Subject: Remote-controlled tracked mower for steep banks

Hello,

We look after road verges, dams and orchard terraces. Our people still cut the steep parts on foot with hand machines, and they slip. We want a remote-controlled tracked lawn mower, so that the operator can stand on safe ground. We expect to sell about 600 a year to contractors like ourselves. It should be a middle-priced machine: solid, but not a luxury.

It should cut 500 mm wide, at any height from 20 to 150 mm, set from the remote control. We need 1,500 square metres an hour, on banks of up to 45 degrees, both along the bank and straight up and down it. Crews work about six hours a day away from mains power, in wet grass, dust and showers. If it carries batteries, our depot chargers give 24 V and up to 10 A.

It has to pass a 1.05 m gate and travel in a trailer bay 1.0 m long and 620 mm high. The ramps take 170 kg. It will be driven into trees and posts at full pull, which must not bend it. Crews will also heave at it by hand, with up to 250 N on one grip.

A stop on the machine, or a lost radio signal, must halt it and shut off whatever turns the blade. Stones must not fly out freely.

We make garden machinery, mostly from cut, folded and welded steel. At this volume we will not pay for press dies or injection moulds, and we have no machine big enough to mill a finished frame.

Kind regards

**Design reasoning**

**What the bank asks for**

The 45 degree bank decides most of this machine. My groups sum to about 150 kg. On that slope the weight pulls downhill with 150 × 9.81 × sin 45° = 1,040 N. The tracks must supply that force, the brakes must hold it, and on a traverse the frame takes it sideways.

Six hours without mains settles the energy source. At about 2 kW on average, a battery machine needs 12 kWh. That is some 80 kg of lithium cells at 150 Wh/kg, too dear for a middle-priced mower. A 225 cc petrol engine of 4.4 kW refuels from a can.

**Engine on the deck, electric tracks**

The engine could stay on the chassis and belt the blade, but the belt would then have to follow 130 mm of deck travel. I put the engine on the deck and the blade on its crankshaft. The price is a lifted mass of about 38 kg.

A mechanical track drive would meet the same moving gap, while cables simply hang in a loop across it. So the engine belts a 28 V, 55 A alternator, which charges two 12 V, 16 Ah lead batteries in series. These feed two 24 V gearmotors, and steering is a difference in track speed. The batteries are of the pure-lead kind, because common 24 Ah ones are made for charging at about 7 A and the alternator can give them all its 55.

The alternator can take 2.8 kW from the engine, which leaves the blade 1.6 kW on the hardest climbs.

**Tracks that let a 540 mm deck pass between them**

The deck is 540 mm wide and the tracks' inner faces are 634 mm apart, so there are 47 mm to each track. The side plates that carry the tracks come nearer, to 30 mm from the deck. With 148 mm tracks the machine is 930 mm wide.

Each gearmotor reaches inward to 219 mm from the centreline, over the deck. A sprocket at ground level would put the motor in the deck's way. I raise the sprocket to 295 mm and the track becomes a triangle. The motor's underside is then at 297 mm, and the deck's top reaches 249 mm at the highest cut.

The track has 33 links of 60 mm. Eleven teeth put its cords on a 105 mm radius. A 750 W motor at 3000 rpm gives 2.4 N m. Through 28:1 at 90% that is 60 N m at 107 rpm: 570 N per track, 1,140 N together, at 4.2 km/h. The spring brakes must each hold about 2 N m at the rotor.

If the sprocket hung from the gearbox alone, the front gearbox bearing would carry 1.9 times the track's pull. A third bearing outboard shares that load. It is self-aligning, because three bearings on a welded frame never line up. Its upright is shimmed and bolted down where the shaft puts it.

Idlers of 174 mm and rollers of 146 mm run between the track's guide horns on sealed 6204 bearings. They are sand cast in iron and turned, since a pattern is cheap for 3,600 wheels a year. M10 rods push the idler axles along slots to tension the track.

**A frame that need not be milled**

Two 40 × 70 × 2 rails, a front cross rail and a rear beam make the frame. Each track beam hangs from a 4 mm side plate. If one track took the whole 1,040 N at the ground, 273 mm below the rail, the plate would see 284 N m. Over the 439 mm where the plate meets the rail that is about 243 MPa, more than S235's 235. A front gusset and the rear beam's 118 mm knees therefore brace the plates. The gusset ends 23 mm below the rail, though, so the stress at that joint is still to be worked out, and the gusset must reach the rail if the knees don't relieve it enough.

Frame parts are sawn tube or laser-cut and folded S235, MIG welded and powder coated. Pivot sleeves are welded through the rails and reamed in line afterwards, and washers of picked thickness take up the scatter.

**Lifting the deck level**

A deck hinged at one end would tilt as it rises. Four 180 mm arms make a parallelogram and swing 21 degrees either side of level. The deck then shifts only 12 mm fore and aft. With 120 mm arms it would shift 19 mm and push its nose past the bumper's front, which it now clears by 2 mm as drawn. Weld scatter can use that up, so the front apron's length must follow from a tolerance sum.

The deck's weight asks 373 N × 0.18 m = 67 N m. Two actuators share this on 59 mm levers. The levers lean most at the lowest cut, which asks about 595 N of each on the flat and 640 nose down on a 21 degree bank, before friction. I buy 1,000 N units with self-locking screws. They use 42.4 of their 50 mm stroke, about 5 seconds from end to end.

**Blade and stones**

The blade is hardened 42CrMo4, 4 mm thick, with a tip speed of 94 m/s at 3600 rpm. Its middle is dished by 13 mm, which keeps the centre bolt's head 0.6 mm above the blade's underside.

Seven steel flaps close the deck's front and still let tall grass in. A steel tail closes the rear. Clippings leave through four openings above the blade's plane, behind a rubber guard.

**Box, wiring and stopping**

Most of the electrics stand in a folded box at the rear, clear of the moving engine. Three breakers split the supply into drive, engine and control. The charging socket has a fuse of its own, on the floor between the batteries. Cables leave through three glands, and the deck's bundle hangs in a loop to a clip on the deck. The lamp leads run inside the side rails.

The stop button opens the coils of the contactor and of the lift, starter and ignition relays. The drives lose power and the brakes close. The ignition relay earths the magneto unless it is fed, so a broken lead to its coil also stops the engine. A broken lead between relay and magneto would not, so a fuel valve at the carburettor's jet is fed together with that coil and shuts when it is unfed. The control board does the same when the radio signal fails.

**Building and servicing it**

The chassis is welded and coated first, then gets its lamps, bumper, wheels, gearmotors and front lift shaft. The deck is built up complete with engine, belt and blade, raised from below and pinned. The tracks are levered on with the idlers drawn in, then the outboard supports go on, then the box and top cover. The blade comes off from below with one centre bolt and two drive bolts. The batteries lift out past the open lid.

**Check against the brief**

- Gate, 1.05 m: met, 930 mm.
- Bay, 1.0 m × 620 mm: met, 901 mm over the bolt heads and 552 mm at the highest cut.
- Mass, 170 kg: to be weighed. The design mass is 140 kg; my sum by groups comes nearer 150.
- Cut, 500 mm wide and 20 to 150 mm high: met. The blade is 500 mm long, and the arms move it 65 mm either side of 85.
- 1,500 m² an hour: to be tested. 0.5 m at 4.2 km/h gives 2,100 before turns and overlap. Where the machine must back up, its closed tail presses tall grass down. If only the way down cuts, 1,050 are left, a miss unless such banks are mown along.
- Along a 45 degree bank: missed for now. The machine stands to about 55 degrees at the highest cut. Grip is to be tested, since 45 degrees needs a friction coefficient of 1. Wet grass gives less, so steep banks need a winch rope from the top and eyes for it at the frame's rear and on both sides. The rope's pull and the eyes' places are to be worked out: a side eye belongs abreast of the centre of mass, where the track's upper run stands higher than the rail.
- Straight up 45 degrees, nose first: missed. The box and batteries hang behind the rear idlers, so it tips at about 42 degrees and I limit it to 35; a tilt sensor on the control board stops the forward drive there and leaves only the way back down. The machine must back up anything steeper. In reverse it stands to about 55 degrees. The rated pull exceeds the slope's by only 100 N, before rolling drag and the weight of a blade clutch, so long climbs are to be tested for grip and motor heat.
- Six hours without mains: to be tested, with refuelling. The 1.2 litre tank lasts about an hour at half load. At rated torque the drives draw 70 A against the alternator's 55, so the batteries must make up the rest on hard climbs, which their 16 Ah can do for less than an hour.
- 24 V, 10 A charging: to be tested with a depot charger. On the 10 A control breaker the socket would have nothing in hand, and a larger breaker would no longer guard the 10 A key switch. So the socket is rated at 16 A and has its own 15 A fuse. The batteries are bought for charging at up to 60 A, which covers the alternator's full 55.
- Full pull into a post: the bumper tube sees about 140 MPa with the drives' peak of 1,710 N at its very end. Nose down at 45 degrees the weight adds 1,040 N, and tracks with a friction coefficient of 1 push as much again. Those 2,080 N would put 215 MPa in a 2 mm wall, too near S235's 235. The wall is therefore 3 mm and sees about 170, so the tube itself holds a steady push. Its bolts' hold in the front rail's 2 mm wall is to be tested, and so is impact. Backing into a post is missed: the 2 mm sheet box stands 43 mm behind the tracks, unguarded. The frame needs a rear bumper, within the 99 mm left in the bay.
- 250 N on a grip: to be tested. A 4 mm plate backs each handle.
- Stop and lost signal: missed for now. The stop button's circuit does what is asked, but the halt on a lost signal depends on the control board. There is no blade brake, so the run-down time is to be measured, also with the fuel valve alone stopping the engine. Into the stop button's circuit must go a blade clutch that brakes when unfed, and a receiver with its own stop contacts. The clutch costs depth under the deck and the receiver takes more room in the box; both are to be worked out.
- Stones, wet and dust: to be tested. The box breathes through filtered grilles.
- No press dies, injection moulds or frame milling: met. The parts we make are cut, folded, bent, turned, welded or sand cast, and the welded frame is only reamed.
- Price: not costed.

Other trade-offs remain. There is no blade clutch yet, so the blade turns whenever the engine runs. The deck does not float and has no anti-scalp wheels. The engine supplier must also confirm lubrication at 45 degrees, or I need one with pressure oiling made for it.

Open points, not yet in the model that follows:

- Hold up release: blade clutch, receiver with stop contacts, rope eyes, engine oiling, rear bumper, the side plates' joint to the rails, the front apron's length.
- For the buyer: may it back up slopes over 35 degrees, perhaps cutting only on the way down, and can crews set a winch at the top of steep banks?

design.py (build123d, millimetres) builds the pieces and their assembly, and ends with product, the parts list, where each made piece names the folder of its shop programs. Its other words: bodies: what moves as one, the first standing still; joins: how the copies of a body hold; joints: a tree, each at 0 in the pose drawn; stops: copies that meet at the end of a range; loops: pins that close a linkage; couples: gears, screws, belts and cables; cables: drawn only; order: each copy with the way it comes from, and how far; show: about six seconds of the product at work; yearly: how many are made in a year; spec: the ratings, loads, sizes and flows of such a product; drives: what moves each axis; tools: tool points with their payload. Part 1 of 4:

FILE: design.py
"""Remote-controlled tracked mower, 500 mm cut. x points to the rear, y to the machine's right, z up."""
import math
from functools import cache

from build123d import *


LEFT, RIGHT = SIDES = (-1, 1)
UP = (Align.CENTER, Align.CENTER, Align.MIN)
DOWN = (Align.CENTER, Align.CENTER, Align.MAX)

# Track: endless rubber, 148 x 60 x 33
TRACK_Y, TRACK_W, LINKS = 391, 148, 33
BAND, CORD, LUG_H, HORN_H, HORN_Y = 12, 9, 13, 32, 20
FIRST_LUG_X = 30
LUG = [(14, 15), (16, 22), (5, 31), (5, 47), (17, 57), (17, 72), (9, 72), (0, 58), (-13, 61), (-15, 52), (-5, 44), (-5, 26)]  # a lug's face: along, across
WINDOW_L, WINDOW_W, WINDOW_FLANK = 32.5, 16, 24  # a sprocket tooth passes through the band, between two steel drive bars
WINDOW_LIP, SLIT = 1.5, (22, 2, 32)  # a skin with a crossed slit (length, width, angle) shuts each window
SEAM, JOINT_X = 1.2, -120

# Wheels
IDLER_X, IDLER_Z, IDLER_R = 307, 112, 87
ROLLER_Z, ROLLER_R = 98, 73
RIM_W, RIM_T, WEB_T = 24, 5.5, 5
HUB_D, HUB_L, HUB_GRIP, HUB_BORE = 60, 61, 12, 40
WHEEL_BEARING = (20, 47, 14)  # 6204-2RS
SEAT_PRESS, JOURNAL_PLAY = 0.02, 0.01  # the outer rings turn, so their seats are tight (N7); the inner rings slide on (h6)
CLIP_D, CLIP_T, CLIP_SLOT = 49.5, 1.75, 1.85  # DIN 472 47
SPACER_D, SPACER_BORE, SPACER_L = 25, 20.2, 21
AXLE_L = 3 * SPACER_L + 2 * WHEEL_BEARING[2]
AXLE_TAP, AXLE_TAP_L = 12, 28
SEAT_END = AXLE_L / 2 - SPACER_L

# Track beam and tensioners
BEAM_T, BEAM_TOP, BEAM_HALF, BEAM_END_R = 3, 156, 317, 35
BEAM_W = AXLE_L + 2 * BEAM_T
SLOT_X, SLOT_L, SLOT_W = 287, 84, 12.5
WHEEL_GAP, ROLLER_GAP_L, IDLER_GAP_X = 32, 136, 193
TENSION_LUG_X, TENSION_LUG_T, TENSION_LUG_W = 211, 6, 42
ROD_OUT, ROD_L, EYE_R = 14, 120, 11.5
BRACKET_T, BRACKET_W, BRACKET_REACH = 4, 30, 20

# Sprocket and its outer support
SPROCKET_X, SPROCKET_Z, SPROCKET_R, SPROCKET_T = 200, 295, 96, 12
TEETH, TOOTH_H, TOOTH_BASE, TOOTH_FLANK, TOOTH_TIP_R = 11, 15, 27, 15, 7
SPOKES, SPOKE_W, SPOKE_RIM_R, SPOKE_HUB_R = 4, 20, 82, 42
DRIVE_HUB_Y, DRIVE_HUB_L, DRIVE_HUB_D, DRIVE_HUB_SEAT = 364, 76, 60, 54
DRIVE_HUB_KEYED, DRIVE_HUB_ROOM = 41, 34
DRIVE_HUB_COLLAR = TRACK_Y - SPROCKET_T / 2 - DRIVE_HUB_Y
SHAFT_D, KEY_W, KEY_H, KEY_SUNK, KEYWAY_TO = 25, 8, 7, 4, 15.8  # DIN 6885 key 8 x 7
SUPPORT_BEARING = (17, 40, 16)  # 2203-2RS: it aligns itself with the two in the gearbox
SUPPORT_Y, SUPPORT_T, SUPPORT_FOOT, SUPPORT_BASE, SUPPORT_TOP_R = 455, 5, 47, 148, 44
ARCH_W, ARCH_R, ARCH_TOP = 80, 32, 224
PAD_L, PAD_T, PAD_HOLE_Y, PAD_HOLES = 190, 12, 419, (-82, 0, 82)
SHIM_T, FOOT_HOLE = 2, 11  # the shim is picked from 0.5 to 4, and the foot is bolted down where the shaft puts it
HUB_WASHER = (30, 8.5, 8)  # outside, bore, thickness
STUB_SHOULDER, STUB_COLLAR_D = (22, 3), 32  # the shoulder meets the inner ring only
STUB_SPIGOT_D = 28
STUB_COLLAR_L = SUPPORT_Y - SUPPORT_T - DRIVE_HUB_Y - DRIVE_HUB_L

# Gearmotor: places are measured from its output shaft
MOTOR_UP, MOTOR_D, MOTOR_L = 55, 104, 84
MOTOR_SOCKET_IN, MOTOR_SOCKET_UP = 30, 111
MOTOR_PILOT_D = 110  # lies in the side plate's saddle
LAY_SHAFT = (-29.3, 39.9)  # the case stays 14 inside the track
FIRST_STAGE, SECOND_STAGE = 5, 5.6
GEARBOX_L = 58
GEARBOX_BOLTS = [(68 * math.cos(math.radians(a)), 68 * math.sin(math.radians(a))) for a in (-141, -107, -73, -39)]

# Chassis
NOSE_X, RAIL_END_X, RAIL_TOP, RAIL_Y = -406, 144, 343, 284
RAIL_W, RAIL_H, FRONT_RAIL_H, RAIL_WALL, RAIL_R, CAP_T = 40, 70, 50, 2, 3, 3
RAIL_OUT, RAIL_IN = RAIL_Y + RAIL_W / 2, RAIL_Y - RAIL_W / 2
FRONT_RAIL_X = NOSE_X + RAIL_W / 2
SIDE_T, SIDE_FRONT, SIDE_REAR, SIDE_COVE, SIDE_LAP_Y = 4, -250, 350, 40, 360
SADDLE_R, SADDLE_FRONT_Z = MOTOR_PILOT_D / 2 + 0.2, 315
SIDE_HOLES = [(-139, 180), (-43, 180)]
GUSSET_X, GUSSET_W, GUSSET_H = -190, 40, 90
REAR_BEAM_T, REAR_BEAM_UP, REAR_BEAM_DOWN = 3, 48, 30
KNEE_DOWN, KNEE_W, KNEE_TIP, KNEE_R = 118, 60, 8, 30  # the rear beam's ends run down the side plates and brace them
LAMP_LEAD_X, LAMP_LEAD_IN_X, LAMP_LEAD_HOLE, RIVET_NUT_HOLE = -342, 110, 12, 9
BUMPER_Z, BUMPER_W, BUMPER_H, BUMPER_WALL = 316, 20, 40, 3
BUMPER_HALF, BUMPER_R, BUMPER_SWEEP, BUMPER_TAIL = 355, 90, 65, 40
BUMPER_BOLTS = (-250, -205, 205, 250)
SLEEVE_D, SLEEVE_BORE, SLEEVE_HOLE = 20, 11, 20.25  # keeps the bolts from crushing both tubes
SLEEVE_L = BUMPER_W - BUMPER_WALL + RAIL_W - RAIL_WALL
SOCKET_HOLE = 22  # lets a socket into the front rail from below

# Lamps and their hood
HOOD_T, HOOD_FRONT, HOOD_DEPTH, HOOD_H = 2, -416, 58, 77
HOOD_FLAT, HOOD_SLOPE, HOOD_OUT, HOOD_KNEE, HOOD_HEEL = 115, 60, 285, 28, 263
HOOD_SLOTS, HOOD_SLOT_L, HOOD_SLOT_W, HOOD_SLOT_PITCH, HOOD_SLOT_STEP, HOOD_SLOT_TOP = 5, 108, 6, 10.5, 4.5, (212, 22)
HOOD_BOLTS = (-100, 100)
LAMP_Y, LAMP_BOLTS, LAMP_Z = 208, (-21, 21), 39

# Lift: a parallelogram of bell cranks
PIVOT_XS, PIVOT_Z = (-301, 12), 327
LEVER_T, LEVER_LEAN, CROSSBAR_UP, ROD_UP = 6, 5, 106, 59
LEVER_LOBE = [(10, -2), (4, 48)]  # the outer lever widens to the rear, below the actuator's bolt
ARM, ARM_RISE, ARM_Y, ARM_END_R = 180, 10.5, 201, 14  # level at half the cutting height, so that the deck stays behind the bumper
CRANK_Y, CRANK_EYE_R, LEVER_Y = 246, 21, 312.8
CRANK_HUB_D, CRANK_HUB_WALL = 28, 6  # joins crank and arm, with a bush in each end
CRANK_HUB_IN, CRANK_HUB_L = ARM_Y - LEVER_T / 2, CRANK_Y - ARM_Y + LEVER_T
PIVOT_SLEEVE_D, PIVOT_SLEEVE_WALL, PIVOT_SLEEVE_BORE, PIVOT_SLEEVE_L, PIVOT_SLEEVE_HOLE = 22, 6, 12, 49, 22.25  # welded through the rail
SET_SCREW_D, SET_SCREW_L, SET_SCREW_IN = 5, 6, 4.5  # locks the pin in its sleeve
CROSSBAR_D, CROSSBAR_WALL, CROSSBAR_L = 22, 2.5, 640
BUSH, BUSH_PRESS = (12, 18, 8, 24, 3), 0.04  # bore, seat, length, flange, flange's thickness; r7 in H7
HUB_BUSH_L = 12
PIN_D, PIN_HEAD_D, PIN_HEAD_L = 11.95, 22, 4
PIN_GROOVE_D, PIN_GROOVE_W, PIN_CLIP_T, PIN_NOSE = 11.5, 1.1, 1, 2.4  # DIN 471 12
BOLT_HOLE, PIVOT_PLAY = 10.2, 0.7
WASHER_12, WASHER_8 = (24, 13, 2.5), (16, 8.4, 1.6)  # ISO 7089; at the pivots they are picked from 1 to 4 thick, to suit the weldments
LEVER_OUT, BUSH_IN = LEVER_Y + LEVER_T / 2, CRANK_HUB_IN - BUSH[4]
DECK_LUG_T, DECK_LUG_W, DECK_LUG_HOLE = 5, 80, 8.2
DECK_LUG_OUT = BUSH_IN - WASHER_12[2] - 0.5
DECK_PIN_FLATS, DECK_PIN_THREAD_L, DECK_PIN_FLOAT = 18, 16, 2.3  # the float takes up the weldments' scatter
PIN_CLIP_Y = BUSH_IN - WASHER_12[2] - PIVOT_PLAY
PIN_SPANS = {"front": (LEVER_OUT + PIVOT_PLAY / 2, PIN_CLIP_Y), "rear": (RAIL_OUT, PIN_CLIP_Y)}  # y of the head and of the circlip
EYE_SPACER = (16, 10.2, 16.4)
ACTUATOR_X, ACTUATOR_Y, ACTUATOR_Z, ACTUATOR_EYE_W, ACTUATOR_LUG_T = -78, 283, 381, 16, 4
ACTUATOR_FORK = ACTUATOR_EYE_W + 2 * (PIVOT_PLAY + ACTUATOR_LUG_T)
CLEVIS_W, CLEVIS_SLOT, CLEVIS_L = 20, 40, 60  # DIN 71752 G 10 x 40
BOLT_D, BOLT_FLATS, BOLT_HEAD_L, BOLT_THREAD, BOLT_THREAD_L, BOLT_RELIEF = 9.95, 16, 6.5, 8, 12, 2  # shoulder bolts: the nut seats on the shoulder, and the joint stays free
BOLT_GRIPS = {"lever": LEVER_OUT - CRANK_Y + CLEVIS_W / 2 + PIVOT_PLAY, "actuator": ACTUATOR_FORK + PIVOT_PLAY, "clevis": CLEVIS_W + PIVOT_PLAY,
              "deck": ARM_Y + LEVER_T / 2 + DECK_PIN_FLOAT - DECK_LUG_OUT}
TIE_D, TIE_THREAD_L, TIE_SHORT = 10, 32, 42
TIE_L = PIVOT_XS[1] - PIVOT_XS[0] - 2 * TIE_SHORT

# Deck: places are measured from the crankshaft, on the deck's top
DECK_X, DECK_Z, DECK_T = -20, 217, 2.5
DECK_FRONT, DECK_HALF, SKIRT_H = -373, 270, 109
CUT_LOW, CUT_HIGH = 20, 150
DECK_REAR = 325  # a steel tail as deep as the skirts shuts the deck
OUTLET, OUTLET_Z, OUTLET_YS = (100, 30), -59, (-190, -65, 65, 190)  # clippings leave above the blade's plane, under the rubber guard
APRON_L, APRON_ANGLE, CORNER_GAP = 26, 45, 0.6
RING_D, RING_T, PILOT_D = 240, 5, 80
ENGINE_BOLTS = [(101.5 * math.cos(math.radians(a)), 101.5 * math.sin(math.radians(a))) for a in (60, 180, 300)]  # 203 circle
ALTERNATOR_X, ALTERNATOR_EAR, PULLEY_HOLE = 202, 84, 92
BELT_SLACK, BELT_TAKE_UP = 20, 25  # the alternator slides forward to take a new belt, and back as it wears
DRAW_BOSS, DRAW_TAP_L, DRAW_ROD_L, DRAW_LUG_X = 72, 16, 80, 308  # a rod and nut draw it back
IGNITION_RELAY_AT, LEAD_CLIP_AT = (60, 150), (240, 125)
P_CLIP_D, P_CLIP_W, P_CLIP_T, P_CLIP_LINER, P_CLIP_SCREW = 16, 12, 0.8, 1.5, 16.5  # DIN 3016
FLAP_X, FLAP_Z, FLAP_T, FLAP_BORE, FLAP_CURL, FLAP_HANG = -364, -14, 2, 9, 270, 6
FLAP_W, NARROW_FLAP_W, FLAP_GAP, FLAP_PLAY, FLAPS = 80.5, 39, 6, 0.8, 6
FLAP_ROD_D, FLAP_ROD_L, FLAP_ROD_THREAD_L, FLAP_ROD_HOLE, FLAP_ROD_PLAY = 8, 568, 15, 8.5, 0.3
GUARD_T, GUARD_W, GUARD_TOP, STRIP_T, STRIP_H, GUARD_BOLT_Z, GUARD_BOLTS = 3, 520, -12, 3, 24, -25, (-230, -80, 80, 230)
GUARD_HOLE, GUARD_CORNER = 7, 4
TRAY_T, TRAY_FRONT, TRAY_REAR, TRAY_HALF, TRAY_DEPTH = 1.5, -140, 280, 68, 47  # belt guard
TRAY_BOLTS = [(x, y) for x in (-120, 132) for y in (-84, 84)]
TRAY_VENTS, TRAY_VENT, TRAY_VENT_PITCH = 9, (26, 5), 12  # in both ends
BELT_Z, CRANK_PULLEY, ALTERNATOR_PULLEY = -21, 112, 80  # cogged XPA 707 belt: it carries about 5 kW here, and the alternator takes 2.8; pitch diameters
BELT_W, BELT_H, BELT_OVER, BELT_FLANK, GROOVE_DEPTH = 12.7, 10, 2.75, 17, 13.8  # ISO 4183 SPA groove, 34 degrees
PULLEY_L, PULLEY_RIM, PULLEY_HUB_D = 24, 19, 46
BLADE_Z, BLADE_D, BLADE_W, BLADE_T, BLADE_BOLT_X = -99, 500, 60, 4, 36
DISH, DISH_FROM, DISH_ANGLE = 13, 52, 30  # the middle is raised just enough to keep the bolts above the cut
BLADE_SEAT_Z = BLADE_Z + DISH
EDGE_FROM, EDGE_ANGLE, EDGE_LAND, WING_FROM, WING_TO, WING_L, WING_ANGLE, WING_R = 120, 25, 0.5, 140, 242, 18, 30, 12
ADAPTER_D, ADAPTER_FLANGE_D, ADAPTER_FLANGE_T, SPIGOT_D, SPIGOT_L = 42, 94, 11, 36, 3.5
ADAPTER_L = BELT_Z - PULLEY_L / 2 - BLADE_SEAT_Z - BLADE_T
BLADE_WASHER_D, BLADE_WASHER_T, BLADE_WASHER_BORE, BOSS_D, BOSS_L = 50, 6, 10.5, 24.8, 8  # its boss stiffens and centres it in the adapter

# Electrical box: places are measured from the middle of its lower front edge
BOX_X, BOX_Z, BOX_T = 303, 294, 2
BOX_HALF, BOX_H, BOX_L, BOX_SLOPE, BOX_STRIP, BOX_LIP = 301, 183, 159, 66, 27, 32
BOX_IN = BOX_L - BOX_T - 1  # the outside of the rear lip
LID_FRONT, LID_HALF, LID_SKIRT, LID_SCREW_Z, LID_OPEN = 28, 305, 13, 20, 120
LID_TAB = (120, 18)  # fingers hook behind it
SEAL_FRONT, SEAL_W, SEAL_T, SEAL_BEAD, SEAL_L = 18, 20, 2, 0.4, 597.6  # shuts the hinge line from below, and drains over the box's ends
HINGE_X, HINGE_Y, HINGE_S, HINGE_T, HINGE_BARREL, HINGE_SCREWS = 27.5, 185, 50, 6, 13, [(15, -15), (15, 15)]  # torque hinge 50 x 50
HINGE_Z = BOX_H + HINGE_BARREL / 2
HINGE_HEEL = 9.4  # stops the open lid
CLINCH_HOLES = {5: 6.4, 6: 8.7}
FAN_X, FAN_Z, FAN_S, FAN_T, FAN_PITCH = 91, 78, 92, 25, 82.5
GRILLE_RINGS, GRILLE_SLOT, GRILLE_BARS, GRILLE_BAR = (12, 21, 30, 39), 4.5, 3, 5
FILTER_T = 2  # behind each grille
HANDLE_X, HANDLE_Z = 49, 152
HANDLE_PLATE = (56, 44, 4)  # backs the handle
STOP_X = 62
KEY_Y, METER_Y, AERIAL_Y, METER_CUT = -229, -150, -85, (26.5, 45.5)  # on the lid's slope
GLANDS, GLAND_D, GLAND_HOLE, GLAND_H = [(-274, 146), (0, 131), (274, 146)], 32, 32.3, 35  # M32 x 1.5
DRAINS = [(140, -288), (140, 288)]
WALL_BOLTS, FLOOR_BOLTS = [(-255, 40), (255, 40)], [(24, -282), (24, 282)]
BATTERY, BATTERY_Y, BATTERY_TILT = (77, 181, 170), 121.5, 11  # tilted so far, it lifts out past the lid
STRAP_T, STRAP_W, STRAP_Z, STRAP_FOOT, STRAP_BOLT, STRAP_PLAY = 1.5, 25, 97, 24, 106, 0.8
FOAM, FOAM_GAP = (160, 22, 3), 2  # the pad between strap and battery is squeezed by a third
ROW_X = 118  # the row of controls behind the batteries
DRIVER_Y, BOARD_Y, BLOCK_Y, BREAKER_Y, RECEIVER_Y = -205, -72, 52, 148, 236
POLES = {"main": -15, "control": 3, "engine": 21}  # the breakers, across the row
DRIVER_HOLES = [(x, y) for x in (-22, 22) for y in (-55, 55)]
BLOCK_HOLES, BREAKER_HOLES, RECEIVER_HOLES = [(0, -36), (0, 36)], [(0, -46), (0, 46)], [(0, -28), (0, 28)]
CONTACTOR_AT, STARTER_RELAY_AT, RELAY_HOLES = (266, 87), (-258, 87), [(0, -27), (0, 27)]
FUSE_AT, FUSE_H, FUSE_FEET = (66, 0), 26, [(0, -22), (0, 22)]  # on the floor, between the batteries
BOARD_L, BOARD_W, BOARD_T, STANDOFF_L = 136, 64, 1.6, 10
BOARD_HOLES = [(x, y) for x in (-63, 63) for y in (-27, 27)]
PLUGS = {name: (12 * k - 54, 23) for k, name in enumerate(("fan", "starter", "left lamp", "left actuator", "supply", "right actuator", "right lamp", "ignition", "stop", "contactor"))}
PLUGS.update(driver=(-46, -25), receiver=(48, -25))

# Top cover
COVER_T, COVER_FRONT, COVER_REAR, COVER_HALF, COVER_SKIRT, COVER_CORNER = 2, 104, 302, 305, 18, 36
COVER_TOP = BOX_Z + BOX_H
NOTCH_X, NOTCH_HALF, NOTCH_R = 185, 176, 22
TAB_Y, TAB_W, TAB_H, SOCKET_Z, SOCKET_CUT, SOCKET_SCREW = -234, 62, 74, 429, (24, 20), 20
POST_X, POST_W = 132, 20
COVER_BOLT_X, COVER_BOLT_Y, COVER_BRACKET_T, COVER_BRACKET_W = 268, 246, 3, 18


# ---------------------------------------------------------------- helpers
def polar(r, degrees):
    return r * math.cos(math.radians(degrees)), r * math.sin(math.radians(degrees))


def tan(degrees):
    return math.tan(math.radians(degrees))


def flange(plane, a, b, angle, t, r=None):
    """Adds the bend of a sheet that lies 0 to t over the plane, at its edge a-b (metal on the left; a positive angle folds up).
    Gives the plane of the next leg: its origin in the middle of the bend's end, y along the leg, x from b to a."""
    r = r or t
    start, end, n = plane.from_local_coords(Vector(*a)), plane.from_local_coords(Vector(*b)), plane.z_dir
    along, middle = (end - start).normalized(), (start + end) / 2
    axis = Axis(middle + n * (t + r if angle > 0 else -r), along * (-1 if angle > 0 else 1))
    revolve(Face(Wire.make_polygon([start, end, end + n * t, start + n * t])), axis, abs(angle))
    return Plane(axis.position + (middle - axis.position).rotate(axis, abs(angle)), x_dir=-along, z_dir=n.rotate(axis, abs(angle)))


def leg(width, length):
    """A plain leg, for a sketch on the plane that flange gives."""
    return Rectangle(width, length, align=(Align.CENTER, Align.MIN))


def holes(d, places):
    with Locations(*places):
        Circle(d / 2, mode=Mode.SUBTRACT)


def link(a, ra, b, rb):
    """Two circles and the straight flanks between them."""
    way = math.degrees(math.atan2(b[1] - a[1], b[0] - a[0]))
    turn = math.degrees(math.acos((ra - rb) / math.dist(a, b)))
    at = lambda centre, r, angle: Vector(*centre) + Vector(*polar(r, way + angle))
    return Face(Wire([Edge.make_line(at(a, ra, -turn), at(b, rb, -turn)), Edge.make_three_point_arc(at(b, rb, -turn), at(b, rb, 0), at(b, rb, turn)),
                      Edge.make_line(at(b, rb, turn), at(a, ra, turn)), Edge.make_three_point_arc(at(a, ra, turn), at(a, ra, 180), at(a, ra, -turn))]))


def turned(profile):
    """Adds a body of revolution about z, from its half section (radius, height)."""
    return revolve(Face(Wire.make_polygon([(r, 0, z) for r, z in profile])), Axis.Z)


def rod(d, z0, z1, at=(0, 0), mode=Mode.ADD):
    with Locations((*at, min(z0, z1))):
        Cylinder(d / 2, abs(z1 - z0), align=UP, mode=mode)


def block(x, y, z, r=0, mode=Mode.ADD):
    """A box between limits, with its edges rounded by r."""
    box = Solid.make_box(x[1] - x[0], y[1] - y[0], z[1] - z[0], Plane((x[0], y[0], z[0])))
    add(box.fillet(r, box.edges()) if r else box, mode=mode)


def bar(d, a, b, mode=Mode.ADD):
    """A round bar from point a to point b."""
    add(Solid.make_cylinder(d / 2, math.dist(a, b), Plane(a, z_dir=Vector(b) - Vector(a))), mode=mode)


def sleeve(outside, bore, length, edge=0.3):
    with BuildPart() as part:
        Cylinder(outside / 2, length, align=UP)
        Cylinder(bore / 2, length, align=UP, mode=Mode.SUBTRACT)
        if edge:
            chamfer(part.edges().filter_by(GeomType.CIRCLE), edge)
    return part.part


def box_tube(w, h, wall, r):
    with BuildSketch() as section:
        RectangleRounded(w, h, r)
        RectangleRounded(w - 2 * wall, h - 2 * wall, r - wall, mode=Mode.SUBTRACT)
    return section.sketch


def keyway(z0, z1):
    block((0, KEYWAY_TO), (-KEY_W / 2, KEY_W / 2), (z0, z1), mode=Mode.SUBTRACT)


# ---------------------------------------------------------------- chassis
def make_side_rail():
    """Origin: on the tube's axis, abreast of the machine's middle."""
    with BuildPart() as rail:
        extrude(Plane.YZ.offset(NOSE_X + CAP_T) * box_tube(RAIL_W, RAIL_H, RAIL_WALL, RAIL_R), RAIL_END_X - NOSE_X - CAP_T)
        for x in PIVOT_XS:
            bar(PIVOT_SLEEVE_HOLE, (x, -RAIL_W, PIVOT_Z - RAIL_TOP + RAIL_H / 2), (x, RAIL_W, PIVOT_Z - RAIL_TOP + RAIL_H / 2), Mode.SUBTRACT)
        rod(RIVET_NUT_HOLE, 0, RAIL_H, (POST_X, 0), Mode.SUBTRACT)
        rod(LAMP_LEAD_HOLE, 0, RAIL_H, (LAMP_LEAD_X, 0), Mode.SUBTRACT)
        rod(LAMP_LEAD_HOLE, 0, -RAIL_H, (LAMP_LEAD_IN_X, 0), Mode.SUBTRACT)
    return rail.part


def make_pivot_sleeve():
    """Origin: its inner end. The set screw lies along x."""
    with BuildPart() as part:
        add(sleeve(PIVOT_SLEEVE_D, PIVOT_SLEEVE_BORE, PIVOT_SLEEVE_L, 0))
        bar(SET_SCREW_D, (0, 0, SET_SCREW_IN), (PIVOT_SLEEVE_D, 0, SET_SCREW_IN), Mode.SUBTRACT)  # M5
    return part.part


FRONT_RAIL_HOLES = [(y, 9) for y in HOOD_BOLTS] + [(s * LAMP_Y + y, 6.6) for s in SIDES for y in LAMP_BOLTS]


def make_front_rail():
    z = BUMPER_Z - RAIL_TOP + FRONT_RAIL_H / 2
    with BuildPart() as rail:
        extrude(Plane.XZ * box_tube(RAIL_W, FRONT_RAIL_H, RAIL_WALL, RAIL_R), RAIL_IN, both=True)
        for y in BUMPER_BOLTS:
            for d, x in ((SLEEVE_HOLE, -RAIL_W), (SLEEVE_BORE, RAIL_W)):
                bar(d, (0, y, z), (x, y, z), Mode.SUBTRACT)
        for y, d in FRONT_RAIL_HOLES:
            rod(d, 0, FRONT_RAIL_H, (0, y), Mode.SUBTRACT)
            rod(SOCKET_HOLE, 0, -FRONT_RAIL_H, (0, y), Mode.SUBTRACT)
    return rail.part


def make_rail_cap():
    with BuildPart() as cap:
        with BuildSketch():
            RectangleRounded(RAIL_W, RAIL_H, RAIL_R)
        extrude(amount=CAP_T)
    return cap.part


def make_left_side_plate():
    """Origin: on the ground, under the plate's inner face."""
    low, under = BEAM_TOP + 2 * SIDE_T, RAIL_TOP - RAIL_H
    with BuildPart() as plate:
        with BuildSketch(Plane.XZ) as wall:
            Polygon((SIDE_FRONT, low), (SIDE_REAR, low), (SIDE_REAR, BOX_Z), (BOX_X - 1, BOX_Z), (BOX_X - 1, RAIL_TOP), (SPROCKET_X, RAIL_TOP), (SPROCKET_X, SADDLE_FRONT_Z),
                    (RAIL_END_X, SADDLE_FRONT_Z), (RAIL_END_X, under), (SIDE_FRONT - SIDE_COVE - 5, under), (SIDE_FRONT - SIDE_COVE - 5, under - 5), (SIDE_FRONT, under - 5), align=None)
            fillet(wall.vertices().sort_by_distance((SIDE_FRONT, under - 5))[0], SIDE_COVE)
            holes(2 * SADDLE_R, [(SPROCKET_X, SPROCKET_Z + MOTOR_UP)])
            holes(9, [(SPROCKET_X + x, SPROCKET_Z + z) for x, z in GEARBOX_BOLTS])
            holes(12, SIDE_HOLES)
        extrude(amount=SIDE_T)
        foot = flange(Plane.XZ, (SIDE_FRONT, low), (SIDE_REAR, low), 90, SIDE_T)
        with BuildSketch(foot) as lap:
            leg(SIDE_REAR - SIDE_FRONT, SIDE_LAP_Y - RAIL_OUT - SIDE_T)
            fillet(lap.vertices().group_by(Axis.Y)[-1], 15)
        extrude(amount=SIDE_T)
    return plate.part


def make_right_side_plate():
    with BuildPart() as plate:
        add(make_left_side_plate())
        mirror(about=Plane.XZ, mode=Mode.REPLACE)
    return plate.part


def make_gusset():
    with BuildPart() as gusset:
        with BuildSketch():
            Polygon((6, 0), (GUSSET_W, 0), (GUSSET_W, 8), (6, GUSSET_H), (0, GUSSET_H), (0, 6), align=None)
        extrude(amount=SIDE_T / 2, both=True)
    return gusset.part


def make_rear_beam():
    """Origin: the box's lower front edge. It carries the box."""
    t, half, back = REAR_BEAM_T, RAIL_OUT - SIDE_T, SIDE_REAR - BOX_X - 2 * REAR_BEAM_T
    shelf = Plane.XY.offset(-t)
    with BuildPart() as beam:
        with BuildSketch(shelf):
            with Locations((t, 0)):
                Rectangle(back - t, 2 * half, align=(Align.MIN, Align.CENTER))
            holes(9, FLOOR_BOLTS)
        extrude(amount=t)
        with BuildSketch(flange(shelf, (t, half), (t, -half), 90, t)):
            leg(2 * half, REAR_BEAM_UP)
            holes(9, [(y, z - t) for y, z in WALL_BOLTS])
        extrude(amount=t)
        with BuildSketch(flange(shelf, (back, -half), (back, half), -90, t)) as brace:
            leg(2 * half, KNEE_DOWN)
            Polygon((KNEE_TIP - half, KNEE_DOWN), (KNEE_W - half, REAR_BEAM_DOWN), (half - KNEE_W, REAR_BEAM_DOWN), (half - KNEE_TIP, KNEE_DOWN), align=None, mode=Mode.SUBTRACT)
            fillet(brace.vertices().group_by(Axis.Y)[1], KNEE_R)
        extrude(amount=t)
    return beam.part


def make_track_beam():
    """Origin: the middle of its top."""
    top, edge, axle = Plane.XY.offset(-BEAM_T), BEAM_W / 2 - 2 * BEAM_T, BEAM_TOP - 2 * BEAM_T - IDLER_Z
    with BuildPart() as beam:
        with BuildSketch(top):
            Rectangle(2 * BEAM_HALF, 2 * edge)
            SlotOverall(ROLLER_GAP_L, WHEEL_GAP, mode=Mode.SUBTRACT)
            with GridLocations(2 * BEAM_HALF, 0, 2, 1):
                SlotOverall(2 * (BEAM_HALF - IDLER_GAP_X), WHEEL_GAP, mode=Mode.SUBTRACT)
        extrude(amount=BEAM_T)
        for s in SIDES:
            with BuildSketch(flange(top, (s * BEAM_HALF, s * edge), (-s * BEAM_HALF, s * edge), -90, BEAM_T)):
                leg(2 * BEAM_HALF, axle + BEAM_END_R)
                with Locations((-BEAM_HALF, axle), (BEAM_HALF, axle)):
                    Circle(BEAM_END_R)
                with Locations((-SLOT_X, axle), (SLOT_X, axle)):
                    SlotOverall(SLOT_L, SLOT_W, mode=Mode.SUBTRACT)
                holes(SLOT_W, [(0, axle + IDLER_Z - ROLLER_Z)])
            extrude(amount=BEAM_T)
    return beam.part


def eye_lug(width, out, r, hole, t):
    """A lug that stands on y = 0, with its eye out from there."""
    with BuildPart() as lug:
        with BuildSketch():
            add(link((0, 0), width / 2, (0, out), r))
            Rectangle(2 * width, 2 * width, align=(Align.CENTER, Align.MAX), mode=Mode.SUBTRACT)
            holes(hole, [(0, out)])
        extrude(amount=t / 2, both=True)
    return lug.part


def make_tension_lug():
    return eye_lug(TENSION_LUG_W, ROD_OUT, EYE_R, 11, TENSION_LUG_T)


def make_actuator_lug():
    return eye_lug(26, ACTUATOR_Z - RAIL_TOP, 11, BOLT_HOLE, ACTUATOR_LUG_T)


PAD_HOLE_IN = SUPPORT_Y - PAD_HOLE_Y


def foot_plate(t, hole):
    """Origin: the middle of its outer lower edge."""
    with BuildPart() as plate:
        with BuildSketch():
            RectangleRounded(PAD_L, SUPPORT_FOOT, 4, align=(Align.CENTER, Align.MIN))
            holes(hole, [(x, PAD_HOLE_IN) for x in PAD_HOLES])
        extrude(amount=t)
    return plate.part


def make_support_pad():
    return foot_plate(PAD_T, 8)  # M8


def make_support_shim():
    return foot_plate(SHIM_T, 9)


def make_bumper():
    with BuildPart() as bumper:
        with BuildLine() as path:
            for s in SIDES:
                bend = CenterArc((BUMPER_R, s * BUMPER_HALF), BUMPER_R, 180, -s * BUMPER_SWEEP)
                Line(bend @ 1, bend @ 1 + (bend % 1) * BUMPER_TAIL)
            Line((0, -BUMPER_HALF), (0, BUMPER_HALF))
        way = path.wire()
        sweep(Plane(way @ 0, x_dir=(0, 0, 1), z_dir=way % 0) * box_tube(BUMPER_H, BUMPER_W, BUMPER_WALL, BUMPER_WALL + 1), way)
        for y in BUMPER_BOLTS:
            for d, x in ((SLEEVE_BORE, -BUMPER_W), (SLEEVE_HOLE, BUMPER_W)):
                bar(d, (0, y, 0), (x, y, 0), Mode.SUBTRACT)
    return bumper.part


def make_bumper_sleeve():
    return sleeve(SLEEVE_D, SLEEVE_BORE, SLEEVE_L, 0)


def make_lamp_hood():
    """Both hoods and the strip between them. Origin: the middle of the strip's underside."""
    t, deep = HOOD_T, HOOD_DEPTH - 2 * HOOD_T
    slant = (HOOD_H - t - 3 * t * (1 - math.cos(math.radians(HOOD_SLOPE)))) / math.sin(math.radians(HOOD_SLOPE))
    with BuildPart() as hood:
        with BuildSketch():
            Rectangle(deep, 2 * HOOD_FLAT)
            holes(9, [(FRONT_RAIL_X - HOOD_X, y) for y in HOOD_BOLTS])
        extrude(amount=t)
        for s in SIDES:
            wall = flange(Plane.XY, (s * deep / 2, s * HOOD_FLAT), (-s * deep / 2, s * HOOD_FLAT), HOOD_SLOPE, t)
            with BuildSketch(wall):
                leg(deep, slant)
            extrude(amount=t)
            roof = flange(wall, (deep / 2, slant), (-deep / 2, slant), -HOOD_SLOPE, t)
            inner, wide = abs(roof.origin.Y) + t, HOOD_OUT - abs(roof.origin.Y)
            with BuildSketch(roof):
                leg(deep, wide)
            extrude(amount=t)
            face = flange(roof, *[(-s * deep / 2, wide), (-s * deep / 2, t)][::s], -90, t)
            on = lambda y, down: (s * (y - (inner + HOOD_OUT) / 2), down - 2 * t)
            with BuildSketch(face):
                Polygon(*[on(inner, 2 * t), on(HOOD_OUT, 2 * t), on(HOOD_OUT, HOOD_KNEE), on(HOOD_HEEL, HOOD_H), on(inner - (HOOD_H - 2 * t) / tan(HOOD_SLOPE), HOOD_H)][::s], align=None)
                with Locations(*[on(HOOD_SLOT_TOP[0] - k * HOOD_SLOT_STEP, HOOD_SLOT_TOP[1] + k * HOOD_SLOT_PITCH) for k in range(HOOD_SLOTS)]):
                    SlotOverall(HOOD_SLOT_L, HOOD_SLOT_W, mode=Mode.SUBTRACT)
            extrude(amount=t)
    return hood.part


HOOD_X = HOOD_FRONT + HOOD_T + HOOD_DEPTH / 2


def make_lamp_body():
    """LED work lamp; it shines toward -x and stands on z = 0."""
    with BuildPart() as lamp:
        block((-20, 20), (-56, 56), (LAMP_Z - 23, LAMP_Z + 23), 5)
        block((-21, -16), (-52, 52), (LAMP_Z - 19, LAMP_Z + 19), mode=Mode.SUBTRACT)
        with Locations((24, 0, LAMP_Z)):
            with GridLocations(0, 9, 1, 11):
                Box(10, 2.5, 34)  # cooling fins
        block((-12, 12), (-30, 30), (0, LAMP_Z - 22))
        for y in LAMP_BOLTS:
            rod(6, 0, 14, (0, y), Mode.SUBTRACT)
    return lamp.part


def make_lamp_lens():
    with BuildPart() as lens:
        block((-18, -16), (-52, 52), (LAMP_Z - 19, LAMP_Z + 19))
        with Locations(Plane((-18, 0, LAMP_Z), x_dir=(0, 1, 0), z_dir=(-1, 0, 0))):
            with GridLocations(20, 12, 5, 3):
                Cone(5.6, 2.5, 3, align=UP)
    return lens.part


# ---------------------------------------------------------------- track units
def track_way():
    """The cords' line round the three wheels, from the front of the ground run: (wheel's centre, its radius, where the track leaves it, where it meets the next one, that run's direction)."""
    wheels = [(Vector(-IDLER_X, IDLER_Z), IDLER_R + CORD), (Vector(IDLER_X, IDLER_Z), IDLER_R + CORD), (Vector(SPROCKET_X, SPROCKET_Z), SPROCKET_R + CORD)]
    way = []
    for (a, ra), (b, rb) in zip(wheels, wheels[1:] + wheels[:1]):
        heading = math.degrees(math.atan2((b - a).Y, (b - a).X) - math.asin((rb - ra) / (b - a).length)) % 360
        way.append((a, ra, a + Vector(*polar(ra, heading - 90)), b + Vector(*polar(rb, heading - 90)), heading))
    return way


def track_outline(out):
    """The track's side outline, so far outside its cords."""
    way, edges = track_way(), []
    for (_, _, start, end, heading), (centre, r, _, _, after) in zip(way, way[1:] + way[:1]):
        shift, wrap = Vector(*polar(out, heading - 90)), (after - heading) % 360
        edges += [Edge.make_line(start + shift, end + shift), Edge.make_three_point_arc(*[centre + Vector(*polar(r + out, heading - 90 + f * wrap)) for f in (0, 0.5, 1)])]
    return Wire(edges)


def track_stations(share):
    """A plane on the cords at each link, a share of the pitch after its lug: x along the track, z outward."""
    way, stretches = track_way(), []
    for (_, _, start, end, heading), (centre, r, _, _, after) in zip(way, way[1:] + way[:1]):
        stretches += [((end - start).length, start, heading, None), (r * math.radians((after - heading) % 360), centre, heading, r)]
    whole, planes = sum(stretch[0] for stretch in stretches), []
    for k in range(LINKS):
        s = (IDLER_X + FIRST_LUG_X + (k + share) * whole / LINKS) % whole
        for length, point, heading, r in stretches:
            if s < length:
                break
            s -= length
        heading += math.degrees(s / r) if r else 0
        point, (c, n) = point + Vector(*(polar(r, heading - 90) if r else polar(s, heading))), polar(1, heading)
        planes.append(Plane((point.X, 0, point.Y), x_dir=(c, 0, n), z_dir=(n, 0, -c)))
    return planes


def tapered(base, flank, high):
    """A tooth or its window, from under the sprocket's rim: along the track, outward."""
    return [(s * (base / 2 - z * tan(flank)), z) for s, z in ((-1, -2), (1, -2), (1, high), (-1, high))]


def track_window(opened):
    """What is cut from the band for one tooth. Origin: on the cords."""
    with BuildPart(mode=Mode.PRIVATE) as window:
        with BuildSketch(Plane.XZ.shift_origin((0, 0, -CORD))):
            Polygon(*tapered(WINDOW_L, WINDOW_FLANK, TOOTH_H if opened else BAND - WINDOW_LIP), align=None)
        extrude(amount=WINDOW_W / 2, both=True)
        if not opened:
            for s in SIDES:
                Box(*SLIT[:2], BAND, rotation=(0, 0, s * SLIT[2]))
    return window.part


SPROCKET_CENTRE = Vector(SPROCKET_X, 0, SPROCKET_Z)


def make_track():
    with BuildPart() as one_link:
        for s in SIDES:
            with BuildSketch(Plane.XY.offset(BAND - CORD + LUG_H)):
                Polygon(*[(u, s * v) for u, v in LUG][::s], align=None)
            extrude(amount=-LUG_H - 4, taper=-17)
            for z, along, across, y in ((1 - CORD, 24, 13, HORN_Y + 0.5), (-CORD - HORN_H, 9, 7, HORN_Y)):
                with BuildSketch(Plane.XY.offset(z)):
                    with Locations((0, s * y)):
                        Rectangle(along, across)
            loft(ruled=True)
        Box(TRACK_W, TRACK_W, TRACK_W, mode=Mode.INTERSECT)
    gaps, face = track_stations(0.5), BAND - CORD
    with BuildPart() as track:
        extrude(Plane.XZ * Face(track_outline(face), [track_outline(-CORD)]), TRACK_W / 2, both=True)
        extrude(Plane.XZ * Face(track_outline(face + SEAM), [track_outline(0)]), SEAM, both=True)  # the mould's seam
        with Locations(min((plane for plane in gaps if plane.z_dir.Z > 0), key=lambda plane: abs(plane.origin.X - JOINT_X))):
            Box(3 * SEAM, TRACK_W, face + SEAM, align=UP)  # where the band's ends are joined
        with Locations(*track_stations(0)):
            add(one_link.part)
        for opened in (False, True):  # the sprocket's teeth push the skin aside
            with Locations(*[plane for plane in gaps if ((plane.origin - SPROCKET_CENTRE).length < SPROCKET_R + TOOTH_H + CORD) == opened]):
                add(track_window(opened), mode=Mode.SUBTRACT)
        Box(3 * IDLER_X, 2 * TRACK_W, 5, align=DOWN, mode=Mode.SUBTRACT)  # the ground flattens the lugs' tips
    return track.part


TOOTH_AT = -(max(track_stations(0.5), key=lambda plane: plane.origin.Z).origin - SPROCKET_CENTRE).get_signed_angle(Vector(1, 0, 0), Vector(0, -1, 0))


def wheel_section(r, rim_stock=0, face_stock=0):
    """Half section of a cast wheel, with draft toward its middle plane, and stock where it is to be turned."""
    half = [(0, HUB_L / 2 + face_stock), (HUB_D / 2 + 1, HUB_L / 2 + face_stock), (HUB_D / 2 + 2, WEB_T / 2), (r - RIM_T - 0.5, WEB_T / 2), (r - RIM_T, RIM_W / 2), (r + rim_stock * 0.8, RIM_W / 2)]
    with BuildSketch(Plane.XZ) as section:
        Polygon(*[(x, -z) for x, z in half], *([(r + rim_stock, 0)] if rim_stock else []), *half[::-1], align=None)
        fillet([v for v in section.vertices() if abs(abs(v.Y) - WEB_T / 2) < 0.01], 3)
    return section.sketch


WHEEL_SEAT, SUPPORT_SEAT = WHEEL_BEARING[1] - SEAT_PRESS, SUPPORT_BEARING[1] - SEAT_PRESS
WHEEL_BORE = [(HUB_BORE / 2, -HUB_L / 2), (HUB_BORE / 2, -SEAT_END), (WHEEL_SEAT / 2, -SEAT_END), (WHEEL_SEAT / 2, HUB_L / 2 - 0.8), (WHEEL_SEAT / 2 + 0.8, HUB_L / 2)]


def cast_wheel(r):
    with BuildPart() as part:
        revolve(wheel_section(r), Axis.Z)
        with BuildSketch(Plane.XZ):
            Polygon((0, -HUB_L / 2), *WHEEL_BORE, (0, HUB_L / 2), align=None)
            with Locations((HUB_D / 2 - 1, -HUB_L / 2)):
                Rectangle(10, HUB_GRIP, align=Align.MIN)  # turned, to be held by
        revolve(axis=Axis.Z, mode=Mode.SUBTRACT)
        rod(CLIP_D, SEAT_END, SEAT_END + CLIP_SLOT, mode=Mode.SUBTRACT)
    return part.part


def make_idler():
    return cast_wheel(IDLER_R)


def make_roller():
    return cast_wheel(ROLLER_R)


AXLE_R, STUB_R = (WHEEL_BEARING[0] - JOURNAL_PLAY) / 2, (SUPPORT_BEARING[0] - JOURNAL_PLAY) / 2
AXLE = [(SPACER_D / 2 - 0.5, 0), (SPACER_D / 2, 0.5), (SPACER_D / 2, SPACER_L), (AXLE_R, SPACER_L), (AXLE_R, AXLE_L - 0.8), (AXLE_R - 0.8, AXLE_L)]
AXLE_DRILL = (10.2, AXLE_TAP_L + 5)


def make_axle():
    with BuildPart() as axle:
        turned([(0, 0), *AXLE, (0, AXLE_L)])
        for end, way in ((0, 1), (AXLE_L, -1)):
            rod(AXLE_TAP, end, end + way * AXLE_TAP_L, mode=Mode.SUBTRACT)
            rod(AXLE_DRILL[0], end, end + way * AXLE_DRILL[1], mode=Mode.SUBTRACT)
    return axle.part


def make_axle_spacer():
    return sleeve(SPACER_D, SPACER_BORE, SPACER_L)


def make_tension_bracket():
    """Origin: on the beam's face, at the axle. The rod pushes from +x."""
    t = BRACKET_T
    with BuildPart() as bracket:
        with BuildSketch() as base:
            with Locations((BRACKET_REACH - t, 0)):
                Rectangle(BRACKET_REACH - t + BRACKET_W / 2, BRACKET_W, align=(Align.MAX, Align.CENTER))
            fillet(base.vertices().group_by(Axis.X)[0], 2)
            holes(SLOT_W, [(0, 0)])
        extrude(amount=t)
        with BuildSketch(flange(Plane.XY, (BRACKET_REACH - t, -BRACKET_W / 2), (BRACKET_REACH - t, BRACKET_W / 2), 90, t)) as ear:
            leg(BRACKET_W, ROD_OUT + EYE_R - 2 * t)
            fillet(ear.vertices().group_by(Axis.Y)[-1], 9)
            holes(10, [(0, ROD_OUT - 2 * t)])  # M10
        extrude(amount=t)
    return bracket.part


def make_sprocket():
    with BuildSketch() as tooth:
        Polygon(*[(SPROCKET_R + z, -u) for u, z in tapered(TOOTH_BASE, TOOTH_FLANK, TOOTH_H)], align=None)
        fillet(tooth.vertices().group_by(Axis.X)[-1], TOOTH_TIP_R)
    with BuildPart() as sprocket:
        with BuildSketch():
            Circle(SPROCKET_R)
            with PolarLocations(0, TEETH):
                add(tooth.sketch)
            holes(DRIVE_HUB_SEAT + 0.2, [(0, 0)])
        extrude(amount=SPROCKET_T / 2, both=True)
        with BuildSketch() as windows:
            Circle(SPOKE_RIM_R)
            Circle(SPOKE_HUB_R, mode=Mode.SUBTRACT)
            with PolarLocations(SPOKE_RIM_R / 2, SPOKES):
                Rectangle(SPOKE_RIM_R + 2, SPOKE_W, mode=Mode.SUBTRACT)
            fillet(windows.vertices(), 8)
        extrude(amount=SPROCKET_T, both=True, mode=Mode.SUBTRACT)
    return sprocket.part


DRIVE_HUB = [(DRIVE_HUB_D / 2 - 0.5, 0), (DRIVE_HUB_D / 2, 0.5), (DRIVE_HUB_D / 2, DRIVE_HUB_COLLAR), (DRIVE_HUB_SEAT / 2, DRIVE_HUB_COLLAR), (DRIVE_HUB_SEAT / 2, DRIVE_HUB_L - 1), (DRIVE_HUB_SEAT / 2 - 1, DRIVE_HUB_L)]
DRIVE_HUB_BORE = [(SHAFT_D / 2 + 0.5, 0), (SHAFT_D / 2, 0.5), (SHAFT_D / 2, DRIVE_HUB_KEYED), (DRIVE_HUB_ROOM / 2, DRIVE_HUB_KEYED), (DRIVE_HUB_ROOM / 2, DRIVE_HUB_L - SUPPORT_BEARING[2]),
                  (SUPPORT_SEAT / 2, DRIVE_HUB_L - SUPPORT_BEARING[2]), (SUPPORT_SEAT / 2, DRIVE_HUB_L - 0.6), (SUPPORT_SEAT / 2 + 0.6, DRIVE_HUB_L)]


def make_sprocket_hub():
    with BuildPart() as hub:
        turned(DRIVE_HUB + DRIVE_HUB_BORE[::-1])
        keyway(0, DRIVE_HUB_KEYED)
    return hub.part


def make_hub_washer():
    return sleeve(*HUB_WASHER, 0)


def make_support_plate():
    """Origin: the middle of its outer lower edge."""
    t, low = SUPPORT_T, BEAM_TOP + PAD_T + SHIM_T + 2 * SUPPORT_T
    with BuildPart() as plate:
        with BuildSketch() as foot:
            with Locations((0, 2.5 * t)):
                leg(PAD_L, SUPPORT_FOOT - 2.5 * t)
            fillet(foot.vertices(), 4)
            with Locations(*[(s * (SUPPORT_BASE + ARCH_W) / 4, 2 * t) for s in SIDES]):
                leg((SUPPORT_BASE - ARCH_W) / 2, t)
            holes(FOOT_HOLE, [(x, PAD_HOLE_IN) for x in PAD_HOLES])
        extrude(amount=t)
        legs = [flange(Plane.XY, (a, 2 * t), (b, 2 * t), 90, t) for a, b in ((-SUPPORT_BASE / 2, -ARCH_W / 2), (ARCH_W / 2, SUPPORT_BASE / 2))]
        with BuildSketch(legs[0].shift_origin((legs[0].origin + legs[1].origin) / 2)):
            splay = math.degrees(math.atan2(SUPPORT_BASE / 2, SPROCKET_Z - low) - math.asin(SUPPORT_TOP_R / math.hypot(SUPPORT_BASE / 2, SPROCKET_Z - low)))
            x, z = polar(SUPPORT_TOP_R, splay)
            Polygon((-SUPPORT_BASE / 2, 0), (SUPPORT_BASE / 2, 0), (x, SPROCKET_Z - low + z), (-x, SPROCKET_Z - low + z), align=None)
            with Locations((0, SPROCKET_Z - low)):
                Circle(SUPPORT_TOP_R)
            x, z = polar(ARCH_R, 22)
            with BuildLine():
                Polyline((-x, ARCH_TOP - low - ARCH_R + z), (-ARCH_W / 2, 0), (ARCH_W / 2, 0), (x, ARCH_TOP - low - ARCH_R + z))
                ThreePointArc((x, ARCH_TOP - low - ARCH_R + z), (0, ARCH_TOP - low), (-x, ARCH_TOP - low - ARCH_R + z))
            make_face(mode=Mode.SUBTRACT)
            holes(STUB_SPIGOT_D + 0.2, [(0, SPROCKET_Z - low)])
        extrude(amount=t)
    return plate.part


STUB_L = SUPPORT_BEARING[2] + STUB_COLLAR_L + SUPPORT_T
STUB = [(STUB_R - 0.6, 0), (STUB_R, 0.6), *[(r, SUPPORT_BEARING[2]) for r in (STUB_R, STUB_SHOULDER[0] / 2)], *[(d / 2, SUPPORT_BEARING[2] + STUB_SHOULDER[1]) for d in (STUB_SHOULDER[0], STUB_COLLAR_D)],
        *[(d / 2, STUB_L - SUPPORT_T) for d in (STUB_COLLAR_D, STUB_SPIGOT_D)], (STUB_SPIGOT_D / 2, STUB_L - 1), (STUB_SPIGOT_D / 2 - 1, STUB_L)]


def make_support_stub():
    with BuildPart() as stub:
        turned([(0, 0), *STUB, (0, STUB_L)])
    return stub.part


# ---------------------------------------------------------------- gearmotor (bought
# Origin: the output shaft's axis on the mounting face; z points outward, y up. Gears are drawn at their pitch circles
MOTOR_AT = (0, MOTOR_UP)
OUTPUT_END = DRIVE_HUB_Y - RAIL_OUT + DRIVE_HUB_KEYED - 1

GEARBOX_BEARINGS = [((0, 0), 15, 32, 2, 11), ((0, 0), 30, 47, 44, 53), (LAY_SHAFT, 10, 26, 3, 11), (LAY_SHAFT, 10, 26, 44, 52), (MOTOR_AT, 12, 28, -5, 3), (MOTOR_AT, 12, 28, -82, -74)]  # place, bore, outside, from, to


def gear_room(more):
    with BuildSketch() as room:
        add(link((0, 0), 44 + more, LAY_SHAFT, 28.6 + more))
        add(link((0, 0), 44 + more, MOTOR_AT, 18 + more))
    return room.sketch


def make_gearbox_case():
    with BuildPart() as case:
        extrude(gear_room(3.5), 48)
        rod(MOTOR_PILOT_D, -6, 1, MOTOR_AT)
        rod(58, 0, GEARBOX_L)
        rod(36, 0, 55, LAY_SHAFT)
        for x, y in GEARBOX_BOLTS:
            extrude(link((0.6 * x, 0.6 * y), 12, (x, y), 10), 22)
            rod(8, 0, 19, (x, y), Mode.SUBTRACT)
        extrude(Plane.XY.offset(11) * gear_room(0), 33, mode=Mode.SUBTRACT)
        for at, _, outside, z0, z1 in GEARBOX_BEARINGS[:5]:
            rod(outside, z0, z1, at, Mode.SUBTRACT)
        rod(42, 53, GEARBOX_L, mode=Mode.SUBTRACT)
        rod(16, -6, 11, MOTOR_AT, Mode.SUBTRACT)
    return case.part


def make_gearbox_bearing(number):
    _, bore, outside, z0, z1 = GEARBOX_BEARINGS[number]
    return sleeve(outside, bore + 0.06, z1 - z0)


def make_gearbox_seal():
    with BuildPart() as seal:
        turned([(15.5, 53.2), (14.6, 54), (16, 56), (16, GEARBOX_L), (21, GEARBOX_L), (21, 53), (19.5, 53), (19.5, 56), (17.5, 56), (17, 53.2)])
    return seal.part


def make_gearbox_output():
    with BuildPart() as shaft:
        turned([(0, 2.5), (7.5, 2.5), (7.5, 11.1), (12, 11.1), (12, 26), (41.9, 26), (41.9, 43), (17, 43), (17, 43.9), (15, 43.9), (15, DRIVE_HUB_Y - RAIL_OUT),
                (SHAFT_D / 2 - 0.01, DRIVE_HUB_Y - RAIL_OUT), (SHAFT_D / 2 - 0.01, OUTPUT_END - 1), (SHAFT_D / 2 - 1, OUTPUT_END), (0, OUTPUT_END)])
        rod(8, OUTPUT_END - 22, OUTPUT_END, mode=Mode.SUBTRACT)
        with BuildSketch(Plane((SHAFT_D / 2 - KEY_SUNK, 0, OUTPUT_END - 20), x_dir=(0, 0, 1), z_dir=(1, 0, 0))):
            SlotOverall(32, KEY_W)
        extrude(amount=KEY_H, mode=Mode.SUBTRACT)
    return shaft.part


def make_gearbox_lay_shaft():
    with BuildPart() as shaft:
        rod(10, 3.5, 51.5, LAY_SHAFT)
        rod(14.8, 11.1, 43.9, LAY_SHAFT)
        rod(54.8, 13, 24, LAY_SHAFT)
    return shaft.part


def make_motor_can():
    with BuildPart() as can:
        rod(MOTOR_D, 12 - MOTOR_L, -6, MOTOR_AT)
        rod(MOTOR_D - 5, 12 - MOTOR_L, -6, MOTOR_AT, Mode.SUBTRACT)
        bar(22, (0, MOTOR_UP + MOTOR_D / 2 - 2, -MOTOR_SOCKET_IN), (0, MOTOR_SOCKET_UP + 8, -MOTOR_SOCKET_IN))  # the lead's socket
        bar(17, (0, MOTOR_SOCKET_UP, -MOTOR_SOCKET_IN), (0, MOTOR_SOCKET_UP + 8, -MOTOR_SOCKET_IN), Mode.SUBTRACT)
        block((7, 9), (MOTOR_SOCKET_UP, MOTOR_SOCKET_UP + 7), (-MOTOR_SOCKET_IN - 1.5, 1.5 - MOTOR_SOCKET_IN))  # its key
    return can.part


def make_motor_cap():
    with BuildPart() as cap:
        rod(MOTOR_D + 2, -MOTOR_L, 12 - MOTOR_L, MOTOR_AT)
        chamfer(cap.edges().sort_by(Axis.Z)[0], 2)
        rod(MOTOR_D - 18, -MOTOR_L, 3 - MOTOR_L, MOTOR_AT, Mode.SUBTRACT)
        rod(38, -MOTOR_L - 1, 4 - MOTOR_L, MOTOR_AT)
        rod(28, -82, 12 - MOTOR_L, MOTOR_AT, Mode.SUBTRACT)
    return cap.part


def make_motor_stator():
    with BuildPart() as stator:
        with BuildSketch(Plane.XY.offset(-44)):
            with Locations(MOTOR_AT):
                Circle(MOTOR_D / 2 - 2.5)
                Circle(27.5, mode=Mode.SUBTRACT)
                with PolarLocations(36, 12):
                    Rectangle(11, 9, mode=Mode.SUBTRACT)  # slots
        extrude(amount=30)
        for z in (-49, -14):  # the winding's ends; three Hall sensors lie in the rear one
            rod(88, z, z + 5, MOTOR_AT)
            rod(58, z, z + 5, MOTOR_AT, Mode.SUBTRACT)
    return stator.part


def make_motor_brake():
    with BuildPart() as brake:
        rod(80, 12 - MOTOR_L, -52, MOTOR_AT)
        rod(62.5, -59.2, -54.8, MOTOR_AT, Mode.SUBTRACT)  # room for the disc
        rod(30, 12 - MOTOR_L, -52, MOTOR_AT, Mode.SUBTRACT)
    return brake.part


def make_motor_rotor():
    with BuildPart() as rotor:
        rod(12, -81.5, 11, MOTOR_AT)
        rod(10.8, 11, 24, MOTOR_AT)  # pinion
        rod(16, -73.9, -6.1, MOTOR_AT)
        rod(54, -44, -14, MOTOR_AT)
        rod(61, -59, -55, MOTOR_AT)  # brake disc
    return rotor.part


# ---------------------------------------------------------------- lift
CROSSBAR_AT, ROD_AT, HANGER_AT = polar(CROSSBAR_UP, 90 + LEVER_LEAN), polar(ROD_UP, 90 + LEVER_LEAN), polar(ARM, ARM_RISE)


def make_crossbar():
    return sleeve(CROSSBAR_D, CROSSBAR_D - 2 * CROSSBAR_WALL, CROSSBAR_L, 0)


def make_outer_lever():
    with BuildPart() as lever:
        with BuildSketch():
            add(link((0, 0), 17, CROSSBAR_AT, 17))
            add(link(LEVER_LOBE[0], 17, LEVER_LOBE[1], 17))
            add(link((0, 0), 17, LEVER_LOBE[0], 17))
            holes(BUSH[1], [(0, 0)])
            holes(BOLT_HOLE, [ROD_AT])
            holes(CROSSBAR_D + 0.3, [CROSSBAR_AT])
        extrude(amount=LEVER_T / 2, both=True)
    return lever.part


def crank(top, top_r):
    with BuildPart() as part:
        with BuildSketch():
            add(link((0, 0), CRANK_EYE_R, top, top_r))
            holes(CRANK_HUB_D + 0.2, [(0, 0)])
            holes(BOLT_HOLE, [ROD_AT])
            if top == CROSSBAR_AT:
                holes(CROSSBAR_D + 0.3, [top])
        extrude(amount=LEVER_T / 2, both=True)
    return part.part


def make_front_crank():
    return crank(CROSSBAR_AT, 17)


def make_rear_crank():
    return crank(ROD_AT, 13)


def make_crank_hub():
    return sleeve(CRANK_HUB_D, BUSH[1], CRANK_HUB_L, 0)


def make_lift_arm():
    with BuildPart() as arm:
        with BuildSketch():
            add(link((0, 0), CRANK_EYE_R, (ARM, 0), ARM_END_R))
            holes(CRANK_HUB_D + 0.2, [(0, 0)])
            holes(BUSH[1], [(ARM, 0)])
        extrude(amount=LEVER_T / 2, both=True)
    return arm.part


def pin_grip(kind):
    return abs(PIN_SPANS[kind][0] - PIN_SPANS[kind][1])


def pin_profile(kind):
    """From the tip to the top of the head, whose underside is z = 0."""
    tip = -pin_grip(kind) - PIN_GROOVE_W - PIN_NOSE
    return [(PIN_D / 2 - 1, tip), (PIN_D / 2, tip + 1), (PIN_D / 2, 0), (PIN_HEAD_D / 2, 0), (PIN_HEAD_D / 2, PIN_HEAD_L - 1), (PIN_HEAD_D / 2 - 1, PIN_HEAD_L)]


def pivot_pin(kind):
    profile, groove = pin_profile(kind), -pin_grip(kind)
    with BuildPart() as pin:
        turned([(0, profile[0][1]), *profile, (0, PIN_HEAD_L)])
        rod(PIN_HEAD_D, groove - PIN_GROOVE_W, groove, mode=Mode.SUBTRACT)
        rod(PIN_GROOVE_D, groove - PIN_GROOVE_W, groove)
    return pin.part


def bolt_sizes(kind):
    """Shank, flats and the thread's length."""
    return (PIN_D, DECK_PIN_FLATS, DECK_PIN_THREAD_L) if kind == "deck" else (BOLT_D, BOLT_FLATS, BOLT_THREAD_L)


def bolt_profile(kind):
    """From the thread's tip to the top of the head, whose underside is z = 0."""
    d, flats, thread_l = bolt_sizes(kind)
    shoulder, r, corner = -BOLT_GRIPS[kind], BOLT_THREAD / 2, 0.6 * flats
    return [(r - 0.8, shoulder - thread_l), (r, shoulder - thread_l + 0.8), (r, shoulder - BOLT_RELIEF), (r - 0.9, shoulder - BOLT_RELIEF), (r - 0.9, shoulder), (d / 2 - 0.2, shoulder),
            (d / 2, shoulder + 0.2), (d / 2, 0), (corner, 0), (corner, BOLT_HEAD_L - 2), (corner - 2, BOLT_HEAD_L)]


def shoulder_bolt(kind):
    profile = bolt_profile(kind)
    with BuildPart() as bolt:
        turned([(0, profile[0][1]), *profile, (0, BOLT_HEAD_L)])
        with BuildSketch():
            RegularPolygon(bolt_sizes(kind)[1] / 2, 6, major_radius=False)
        extrude(amount=-profile[0][1], both=True, mode=Mode.INTERSECT)
    return bolt.part


def make_lever_bolt():
    return shoulder_bolt("lever")


def make_actuator_bolt():
    return shoulder_bolt("actuator")


def make_clevis_bolt():
    return shoulder_bolt("clevis")


def make_front_pin():
    return pivot_pin("front")


def make_rear_pin():
    return pivot_pin("rear")


def make_deck_pin():
    return shoulder_bolt("deck")


def make_eye_spacer():
    return sleeve(*EYE_SPACER)
